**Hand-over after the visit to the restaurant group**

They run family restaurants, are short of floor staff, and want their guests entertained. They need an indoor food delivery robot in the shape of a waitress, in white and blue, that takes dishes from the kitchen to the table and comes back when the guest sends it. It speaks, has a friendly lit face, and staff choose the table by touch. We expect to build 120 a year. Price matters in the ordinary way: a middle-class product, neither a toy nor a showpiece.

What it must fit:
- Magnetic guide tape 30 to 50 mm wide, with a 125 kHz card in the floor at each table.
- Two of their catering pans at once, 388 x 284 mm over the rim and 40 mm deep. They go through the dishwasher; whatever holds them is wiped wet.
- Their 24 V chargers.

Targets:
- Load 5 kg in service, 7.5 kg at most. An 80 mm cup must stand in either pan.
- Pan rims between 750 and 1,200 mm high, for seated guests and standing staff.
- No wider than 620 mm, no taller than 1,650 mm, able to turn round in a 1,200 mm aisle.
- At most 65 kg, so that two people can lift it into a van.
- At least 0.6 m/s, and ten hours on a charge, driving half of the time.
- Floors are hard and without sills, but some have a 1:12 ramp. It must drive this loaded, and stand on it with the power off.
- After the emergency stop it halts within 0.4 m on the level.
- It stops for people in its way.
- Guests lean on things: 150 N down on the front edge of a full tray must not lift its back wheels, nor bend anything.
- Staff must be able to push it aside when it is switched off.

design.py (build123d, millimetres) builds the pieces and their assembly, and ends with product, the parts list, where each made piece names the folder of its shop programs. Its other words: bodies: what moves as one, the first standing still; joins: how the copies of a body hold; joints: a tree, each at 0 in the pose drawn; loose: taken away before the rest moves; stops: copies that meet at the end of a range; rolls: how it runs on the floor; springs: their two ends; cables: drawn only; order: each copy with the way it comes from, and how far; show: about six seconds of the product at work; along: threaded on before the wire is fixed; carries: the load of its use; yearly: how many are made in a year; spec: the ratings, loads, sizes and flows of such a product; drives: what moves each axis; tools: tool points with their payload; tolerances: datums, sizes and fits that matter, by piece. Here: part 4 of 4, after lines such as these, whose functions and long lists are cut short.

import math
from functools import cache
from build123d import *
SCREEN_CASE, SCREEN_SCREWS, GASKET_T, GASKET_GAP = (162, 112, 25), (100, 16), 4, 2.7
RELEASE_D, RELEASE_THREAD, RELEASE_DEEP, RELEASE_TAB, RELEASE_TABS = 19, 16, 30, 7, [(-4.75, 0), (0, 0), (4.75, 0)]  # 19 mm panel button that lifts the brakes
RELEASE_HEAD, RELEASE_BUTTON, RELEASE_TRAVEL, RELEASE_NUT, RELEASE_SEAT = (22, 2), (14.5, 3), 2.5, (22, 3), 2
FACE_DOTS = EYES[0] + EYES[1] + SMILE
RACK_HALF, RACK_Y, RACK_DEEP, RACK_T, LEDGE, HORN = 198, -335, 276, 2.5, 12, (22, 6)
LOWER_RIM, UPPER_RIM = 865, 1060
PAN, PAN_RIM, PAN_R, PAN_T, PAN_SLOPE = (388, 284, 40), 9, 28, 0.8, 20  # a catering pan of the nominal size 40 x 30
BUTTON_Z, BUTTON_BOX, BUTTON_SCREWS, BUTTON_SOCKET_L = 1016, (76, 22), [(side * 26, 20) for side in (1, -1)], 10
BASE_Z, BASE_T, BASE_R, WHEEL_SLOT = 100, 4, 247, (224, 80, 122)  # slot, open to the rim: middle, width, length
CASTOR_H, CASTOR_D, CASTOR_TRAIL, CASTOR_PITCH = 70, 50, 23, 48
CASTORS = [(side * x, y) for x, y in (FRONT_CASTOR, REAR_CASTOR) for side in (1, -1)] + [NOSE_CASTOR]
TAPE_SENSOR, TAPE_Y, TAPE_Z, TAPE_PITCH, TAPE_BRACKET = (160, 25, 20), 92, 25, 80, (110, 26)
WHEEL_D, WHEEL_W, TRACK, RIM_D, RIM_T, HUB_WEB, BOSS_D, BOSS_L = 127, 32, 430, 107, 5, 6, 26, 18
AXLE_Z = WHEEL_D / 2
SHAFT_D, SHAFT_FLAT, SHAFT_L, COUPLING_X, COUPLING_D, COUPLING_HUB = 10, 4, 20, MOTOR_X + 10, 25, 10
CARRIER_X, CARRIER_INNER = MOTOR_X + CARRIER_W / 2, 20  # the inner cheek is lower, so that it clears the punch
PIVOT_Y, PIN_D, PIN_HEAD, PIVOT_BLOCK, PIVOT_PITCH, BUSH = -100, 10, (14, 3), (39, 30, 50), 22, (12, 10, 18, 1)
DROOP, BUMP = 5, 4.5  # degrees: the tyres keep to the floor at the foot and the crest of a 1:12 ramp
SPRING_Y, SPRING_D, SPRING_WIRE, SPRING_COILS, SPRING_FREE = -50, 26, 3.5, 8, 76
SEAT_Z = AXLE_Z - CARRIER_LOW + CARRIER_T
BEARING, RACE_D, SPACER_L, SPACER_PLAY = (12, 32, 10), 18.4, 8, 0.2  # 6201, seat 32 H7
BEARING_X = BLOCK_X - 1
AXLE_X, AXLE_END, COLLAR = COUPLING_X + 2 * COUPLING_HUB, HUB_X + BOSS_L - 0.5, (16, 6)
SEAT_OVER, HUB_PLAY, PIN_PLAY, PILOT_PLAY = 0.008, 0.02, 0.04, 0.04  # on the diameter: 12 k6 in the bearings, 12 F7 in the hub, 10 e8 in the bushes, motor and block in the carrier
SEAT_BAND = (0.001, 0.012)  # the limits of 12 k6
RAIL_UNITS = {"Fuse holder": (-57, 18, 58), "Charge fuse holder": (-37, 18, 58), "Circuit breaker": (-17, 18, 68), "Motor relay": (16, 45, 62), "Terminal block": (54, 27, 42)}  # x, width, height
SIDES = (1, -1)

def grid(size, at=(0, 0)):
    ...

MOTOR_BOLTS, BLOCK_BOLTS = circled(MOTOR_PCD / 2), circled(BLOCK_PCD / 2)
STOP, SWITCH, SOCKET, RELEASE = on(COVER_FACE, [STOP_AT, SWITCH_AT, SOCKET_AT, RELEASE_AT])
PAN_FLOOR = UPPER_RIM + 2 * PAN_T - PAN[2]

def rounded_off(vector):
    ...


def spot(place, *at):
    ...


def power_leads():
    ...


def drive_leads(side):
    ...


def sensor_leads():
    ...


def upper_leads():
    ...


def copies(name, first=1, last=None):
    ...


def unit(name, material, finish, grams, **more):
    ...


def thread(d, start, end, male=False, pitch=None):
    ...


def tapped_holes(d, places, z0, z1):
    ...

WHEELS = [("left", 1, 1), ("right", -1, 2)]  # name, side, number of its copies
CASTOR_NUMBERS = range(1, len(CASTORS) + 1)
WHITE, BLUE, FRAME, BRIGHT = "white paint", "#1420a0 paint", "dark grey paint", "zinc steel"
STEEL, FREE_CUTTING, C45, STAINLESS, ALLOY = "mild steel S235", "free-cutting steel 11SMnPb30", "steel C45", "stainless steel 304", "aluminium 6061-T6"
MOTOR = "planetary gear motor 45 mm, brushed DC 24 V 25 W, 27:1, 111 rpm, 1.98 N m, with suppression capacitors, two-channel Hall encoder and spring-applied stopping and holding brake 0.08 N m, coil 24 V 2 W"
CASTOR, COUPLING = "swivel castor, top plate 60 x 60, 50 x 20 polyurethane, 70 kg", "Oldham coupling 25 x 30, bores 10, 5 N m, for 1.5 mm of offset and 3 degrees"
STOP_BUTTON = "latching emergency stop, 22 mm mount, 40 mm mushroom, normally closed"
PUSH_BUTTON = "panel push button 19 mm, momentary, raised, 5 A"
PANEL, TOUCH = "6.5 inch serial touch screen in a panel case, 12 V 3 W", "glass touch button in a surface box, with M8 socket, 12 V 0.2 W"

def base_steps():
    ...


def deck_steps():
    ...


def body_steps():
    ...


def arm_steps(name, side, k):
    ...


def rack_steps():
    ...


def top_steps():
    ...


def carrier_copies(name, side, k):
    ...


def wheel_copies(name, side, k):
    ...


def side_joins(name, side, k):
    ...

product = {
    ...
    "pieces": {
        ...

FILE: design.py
        "Cover plug": unit("latching wire-to-wire plug pair, 8 ways, 9 A, in a self-adhesive holder", "PA6", "white plastic", 12),
        "Head plug": unit("latching wire-to-wire plug pair, 6 ways, 5 A, in a self-adhesive holder", "PA6", "black plastic", 5),
        "Arm plug": unit("M8 cable plug pair, 3 pins, 3 A, in a self-adhesive clip", "TPU", "black plastic", 12),
        "Visor tape": unit("double-sided acrylic foam tape 0.8 thick, cut to shape", "foam", "black rubber", 1.5),
        "Ear tape": unit("double-sided acrylic foam tape 0.5 thick, cut to shape", "foam", "white plastic", 1),
        "Battery liner": unit("self-adhesive foam strip 20 x 3, cut to length", "foam", "black rubber", 5),
        "Pivot bush": unit("flanged plain bush 10 x 12 x 10, flange 18, plastic", "acetal (POM)", "grey plastic", 0.7),
        "Key": unit("parallel key DIN6885 A 4 x 4 x 10, steel C45", "steel C45", "steel", 1.2),
        "Circlip": unit("bore circlip DIN 472 32 x 1.2, groove 33.7 x 1.3", "spring steel", "blackened steel", 2.2, flexible=True),
        "Castor plate": unit(CASTOR, "zinc steel", BRIGHT, 86), "Castor fork": unit(CASTOR, "zinc steel", BRIGHT, 93), "Castor wheel": unit(CASTOR, "TPU", "grey", 33),
        "Gear motor": unit(MOTOR, "steel", "steel", 820, threads=tapped_holes(5, MOTOR_BOLTS, 0, -8)), "Motor brake": unit(MOTOR, "steel", "blackened steel", 110), "Motor shaft": unit(MOTOR, "steel", "steel", 16),
        "Coupling hub": unit(COUPLING, "aluminium", "aluminium", 14, threads=[thread(4, (0, SHAFT_D / 2, COUPLING_HUB / 2), (0, COUPLING_D / 2, COUPLING_HUB / 2))]),
        "Coupling spider": unit(COUPLING, "acetal (POM)", "black plastic", 5),
        "Battery": unit("sealed lead-acid battery 12 V 20 Ah, 181 x 77 x 167, M5 terminals", "ABS", "black plastic", 6000),
        "Tape sensor": unit("magnetic guide sensor, 160 mm, 12 V 0.5 W", "aluminium", "blue paint", 160, threads=[thread(4, (u * TAPE_PITCH / 2, 0, 0), (u * TAPE_PITCH / 2, -8, 0)) for u in SIDES]),
        "Card reader": unit("RFID floor card reader 125 kHz, serial, 12 V 1 W", "ABS", "grey plastic", 90),
        "Range sensor": unit("ultrasonic range sensor, 19 mm snap-in head with a 15 degree wedge collar, 60 degree beam, 5 V 0.1 W", "ABS", "black plastic", 12),
        "Mounting rail": unit("top-hat rail EN 60715 35 x 7.5, 170 long", "zinc steel", BRIGHT, 57),
        "Fuse holder": unit("rail fuse holder with fuse 10 x 38, 10 A", "PA6", "white plastic", 60), "Charge fuse holder": unit("rail fuse holder with fuse 10 x 38, 5 A", "PA6", "white plastic", 60),
        "Circuit breaker": unit("rail circuit breaker, DC, 1 pole, 6 A", "PA6", "white plastic", 110),
        "Motor relay": unit("rail relay, coil 12 V 1.3 W, four changeover contacts 30 V DC 10 A", "PA6", "grey plastic", 170), "Terminal block": unit("rail distribution terminal block, 6 ways, 24 A", "PA6", "blue plastic", 45),
        "Converter": unit("potted DC converter 24 V to 12 V, 3 A, with cut-off under 21 V", "aluminium", "aluminium", 60),
        "Voice module": unit("voice player and amplifier module with microphone input, 12 V 5 W", "ABS", "black plastic", 35), "Radio receiver": unit("remote control receiver 2.4 GHz, 5 V 0.1 W", "ABS", "black plastic", 20),
        "Loudspeaker": unit("oval full-range loudspeaker 70 x 40 with spade terminals, 8 ohm 5 W", "steel", "black paint", 65), "Microphone": unit("electret microphone capsule 6 x 5", "aluminium", "black plastic", 0.3),
        "Ear lamp": unit("blue LED lamp, 20 mm puck, 12 V 0.25 W", "PC", "#3040ff plastic", 4), "Light pipe": unit("light pipe 4 x 19, clear, frosted 5 mm head", "acrylic", "white plastic", 0.3),
        "Touch screen": unit(PANEL, "ABS", "black plastic", 480, threads=tapped_holes(4, grid(SCREEN_SCREWS), -SCREEN_CASE[2], 8 - SCREEN_CASE[2])), "Touch screen glass": unit(PANEL, "glass", "#20486c plastic", 45),
        "Return button": unit(TOUCH, "aluminium", "aluminium", 110, threads=tapped_holes(4, BUTTON_SCREWS, 0, 8)), "Return button glass": unit(TOUCH, "glass", "black plastic", 40),
        "Emergency stop body": unit(STOP_BUTTON, "PA6", "black plastic", 14, threads=[thread(22, (0, 0, -13), (0, 0, -0.5), True, 1.5)]), "Emergency stop head": unit(STOP_BUTTON, "PA6", "red plastic", 14),
        "Emergency stop nut": unit(STOP_BUTTON, "PA6", "grey plastic", 4, threads=[thread(22, (0, 0, 0), (0, 0, 6), pitch=1.5)]), "Emergency stop contacts": unit(STOP_BUTTON, "PA6", "grey plastic", 17),
        "Power switch": unit("snap-in rocker switch for a 20 mm hole, 24 V DC 10 A", "PA6", "black plastic", 5),
        "Brake release switch": unit(PUSH_BUTTON, STAINLESS, "stainless steel", 21.6, threads=[thread(RELEASE_D, (0, 0, 0), (0, 0, -RELEASE_THREAD), True, 1)]), "Brake release button": unit(PUSH_BUTTON, STAINLESS, "stainless steel", 3.6),
        "Brake release nut": unit(PUSH_BUTTON, "nickel brass", "nickel", 4.2, threads=[thread(RELEASE_D, (0, 0, -RELEASE_SEAT), (0, 0, -RELEASE_SEAT - RELEASE_NUT[1]), pitch=1)]),
        "Charge socket": unit("XLR panel socket, female, 3 pins, 16 A, D size", "zinc alloy, nickel plated", "nickel", 30),
        "Pan": unit("catering pan 388 x 284 x 40, stainless steel 304", STAINLESS, "stainless steel", 900), "Cup": unit("paper cup 200 ml", "card", "white plastic", 6, prop=True),
    },
    "bodies": {"chassis": ["Base plate-1"], **{f"{wheel[0]} carrier": carrier_copies(*wheel) for wheel in WHEELS}, **{f"{wheel[0]} wheel": wheel_copies(*wheel) for wheel in WHEELS},
               **{f"castor {part} {k}": copies(f"Castor {part}", k) for k in CASTOR_NUMBERS for part in ("fork", "wheel")}, "lower pan": ["Pan-1"], "release button": ["Brake release button-1"]},
    "joins": [*[join for wheel in WHEELS for join in side_joins(*wheel)],
              *[["Column-1", f"{name}-1", "weld"] for name in ("Column flange", "Waist plate", "Nut bar", "Neck nut plate")],  # MIG, stitched; the last two at the column's mouth
              *[[f"{name}-1", "Mounting rail-1", "snap"] for name in RAIL_UNITS], *[[f"{name} plug-1", "Column-1", "glue"] for name in ("Cover", "Head", "Arm")],
              *[[piece, "Skirt-1", "press"] for piece in copies("Cover insert", 1, 6)], *[[piece, "Torso-1", "press"] for piece in copies("Cover insert", 7, 10)],  # knurled, and melted in
              *[[piece, "Skirt-1", "snap"] for piece in copies("Range sensor", 1, 4)],
              *[[piece, "Skirt-1", "glue"] for piece in copies("Hem strip") + copies("Cable clip", 1, 4)], *[[f"{name}-1", "Head-1", "glue"] for name in ("Visor tape", "Crown", "Chin guard")], ["Visor-1", "Visor tape-1", "glue"],
              ["Speaker mount-1", "Torso-1", "glue"], ["Microphone-1", "Neck-1", "glue"], ["Touch screen glass-1", "Touch screen-1", "glue"], ["Strap pad-1", "Battery strap-1", "glue"], ["Battery pad-1", "Battery box-1", "glue"], ["Battery liner-1", "Battery box-1", "glue"],
              ["Diffuser frame-1", "Face board-1", "snap"], ["Face diffuser-1", "Diffuser frame-1", "glue"], *[[piece, "Face diffuser-1", "glue"] for piece in copies("Light pipe", 1, len(FACE_DOTS))],
              ["Power switch-1", "Back cover-1", "snap"]],
    "joints": [*[{"name": f"{name} suspension", "type": "hinge", "on": "chassis", "moves": f"{name} carrier", "at": [side * CARRIER_X, PIVOT_Y, AXLE_Z], "axis": [1, 0, 0], "range": [-DROOP, BUMP]} for name, side, k in WHEELS],
               *[{"name": f"{name} wheel", "type": "hinge", "on": f"{name} carrier", "moves": f"{name} wheel", "at": [side * TRACK / 2, 0, AXLE_Z], "axis": [1, 0, 0]} for name, side, k in WHEELS],
               *[{"name": f"castor swivel {k}", "type": "hinge", "on": "chassis", "moves": f"castor fork {k}", "at": [x, y, CASTOR_H], "axis": [0, 0, 1]} for k, (x, y) in enumerate(CASTORS, 1)],
               *[{"name": f"castor wheel {k}", "type": "hinge", "on": f"castor fork {k}", "moves": f"castor wheel {k}", "at": [x, y + CASTOR_TRAIL, CASTOR_D / 2], "axis": [1, 0, 0]} for k, (x, y) in enumerate(CASTORS, 1)],
               {"name": "lower pan", "type": "slide", "on": "chassis", "moves": "lower pan", "at": [0, RACK_Y, LOWER_RIM], "axis": [0, 0, 1], "range": [0, PAN[2]], "loose": True},
               {"name": "brake release", "type": "slide", "on": "chassis", "moves": "release button", "at": rounded_off(spot(RELEASE, 0, 0, RELEASE_HEAD[1])), "axis": [0, -1, 0], "range": [0, RELEASE_TRAVEL]}],
    "stops": [{"joint": f"{name} suspension", "at": at, "between": [f"{name.title()} carrier-1", f"Buffer-{buffer}"]} for name, side, k in WHEELS for at, buffer in ((BUMP, k), (-DROOP, k + 2))],
    "springs": [{"copy": f"Spring-{k}", "from": ["chassis", [side * CARRIER_X, SPRING_Y, BASE_Z]], "to": [f"{name} carrier", [side * CARRIER_X, SPRING_Y, SEAT_Z]]} for name, side, k in WHEELS],
    "drives": [{"joint": f"{name} wheel", "by": [f"Gear motor-{k}", f"Motor shaft-{k}"], "rated": 1.98, "peak": 4.0, "speed": 666, "brake": True} for name, side, k in WHEELS],  # the peak is what the bridge's current limit gives
    "rolls": {"along": [0, -1, 0], "wheels": [[f"{name} wheel", f"Tyre-{k}"] for name, side, k in WHEELS] + [[f"castor wheel {k}", f"Castor wheel-{k}"] for k in CASTOR_NUMBERS]},
    "tools": [{"on": "Pan-2", "at": [0, RACK_Y, PAN_FLOOR], "payload_kg": 5}],
    "carries": [{"on": ["Pan-1", "Pan-2"], "newtons": 74}],
    "tolerances": {"Axle": {"features": [{"at": [(BEARING[0] + SEAT_OVER) / 2, 0, BEARING_X + BEARING[2] - AXLE_X], "size": rounded_off(limit - SEAT_OVER for limit in SEAT_BAND), "ra": 0.8}]}},
    # 24 V, two batteries in series, 20 Ah: fuse 10 A, then the power switch and the breaker, 6 A. The charge socket (3 A) has shrouded contacts and a fuse of its own, 5 A;
    #   the charger's plug joins its third pin to minus, which drops the motor relay.
    # 24 V switched by the motor relay: its first contact feeds the two driver boards, each one gear motor, 1.6 A rated and 3.2 A at the bridge's limit; the second and third lie in the motors' leads;
    #   the fourth feeds the two brake coils, 0.17 A. When it drops (stop button, switch, charger, no supply, and at each halt), the motors are cut off and the springs apply the brakes.
    #   In service the bridges slow the robot at 0.8 m/s2 first.
    # 24 V from the 5 A fuse, ahead of the power switch and the cut-off: the brake release button, to the fourth contact's back. While it is held the robot is pushed freely, with its motors open.
    # 12 V, 3 A from the converter, which cuts off before the batteries are run flat; its lead also brings the 24 V to the controller's battery gauge: controller board, and from its sockets the screen,
    #   face board with ear lamps, voice module with loudspeaker and microphone, tape sensors, card reader, return button, and the relay's coil, in series with the stop button.
    # 5 V, 0.5 A from the controller's regulator: microcontroller, two encoders, four range sensors, radio receiver.
    # The 12 V leads have JST XH plugs, the 5 V ones JST PH, the inlet and the motors JST VH. Back cover, head and left arm each part from the loom at a plug on the column.
    "cables": power_leads() + drive_leads(1) + drive_leads(-1) + sensor_leads() + upper_leads(),
    "order": base_steps() + deck_steps() + body_steps() + [step for wheel in WHEELS for step in arm_steps(*wheel)] + rack_steps() + top_steps(),
    "show": [{"light": True, "seconds": 0.5}, {"move": {"roll": 700}, "seconds": 2},
             {"move": {"left suspension": BUMP, "right suspension": BUMP}, "seconds": 0.4}, {"move": {"left suspension": 0, "right suspension": 0}, "seconds": 0.4},
             *[{"move": {"roll": roll, **{f"castor swivel {k}": turn * (1 if y < 0 else -1) for k, (x, y) in enumerate(CASTORS, 1)}}, "seconds": 1.3} for roll, turn in ((1100, 30), (1500, 0))]],  # it only drives forward, where its sensors look
    "spec": {"size": [556, 758, 1500], "grams": 57000, "volts": 24, "watts": 49, "run_hours": 10},
}
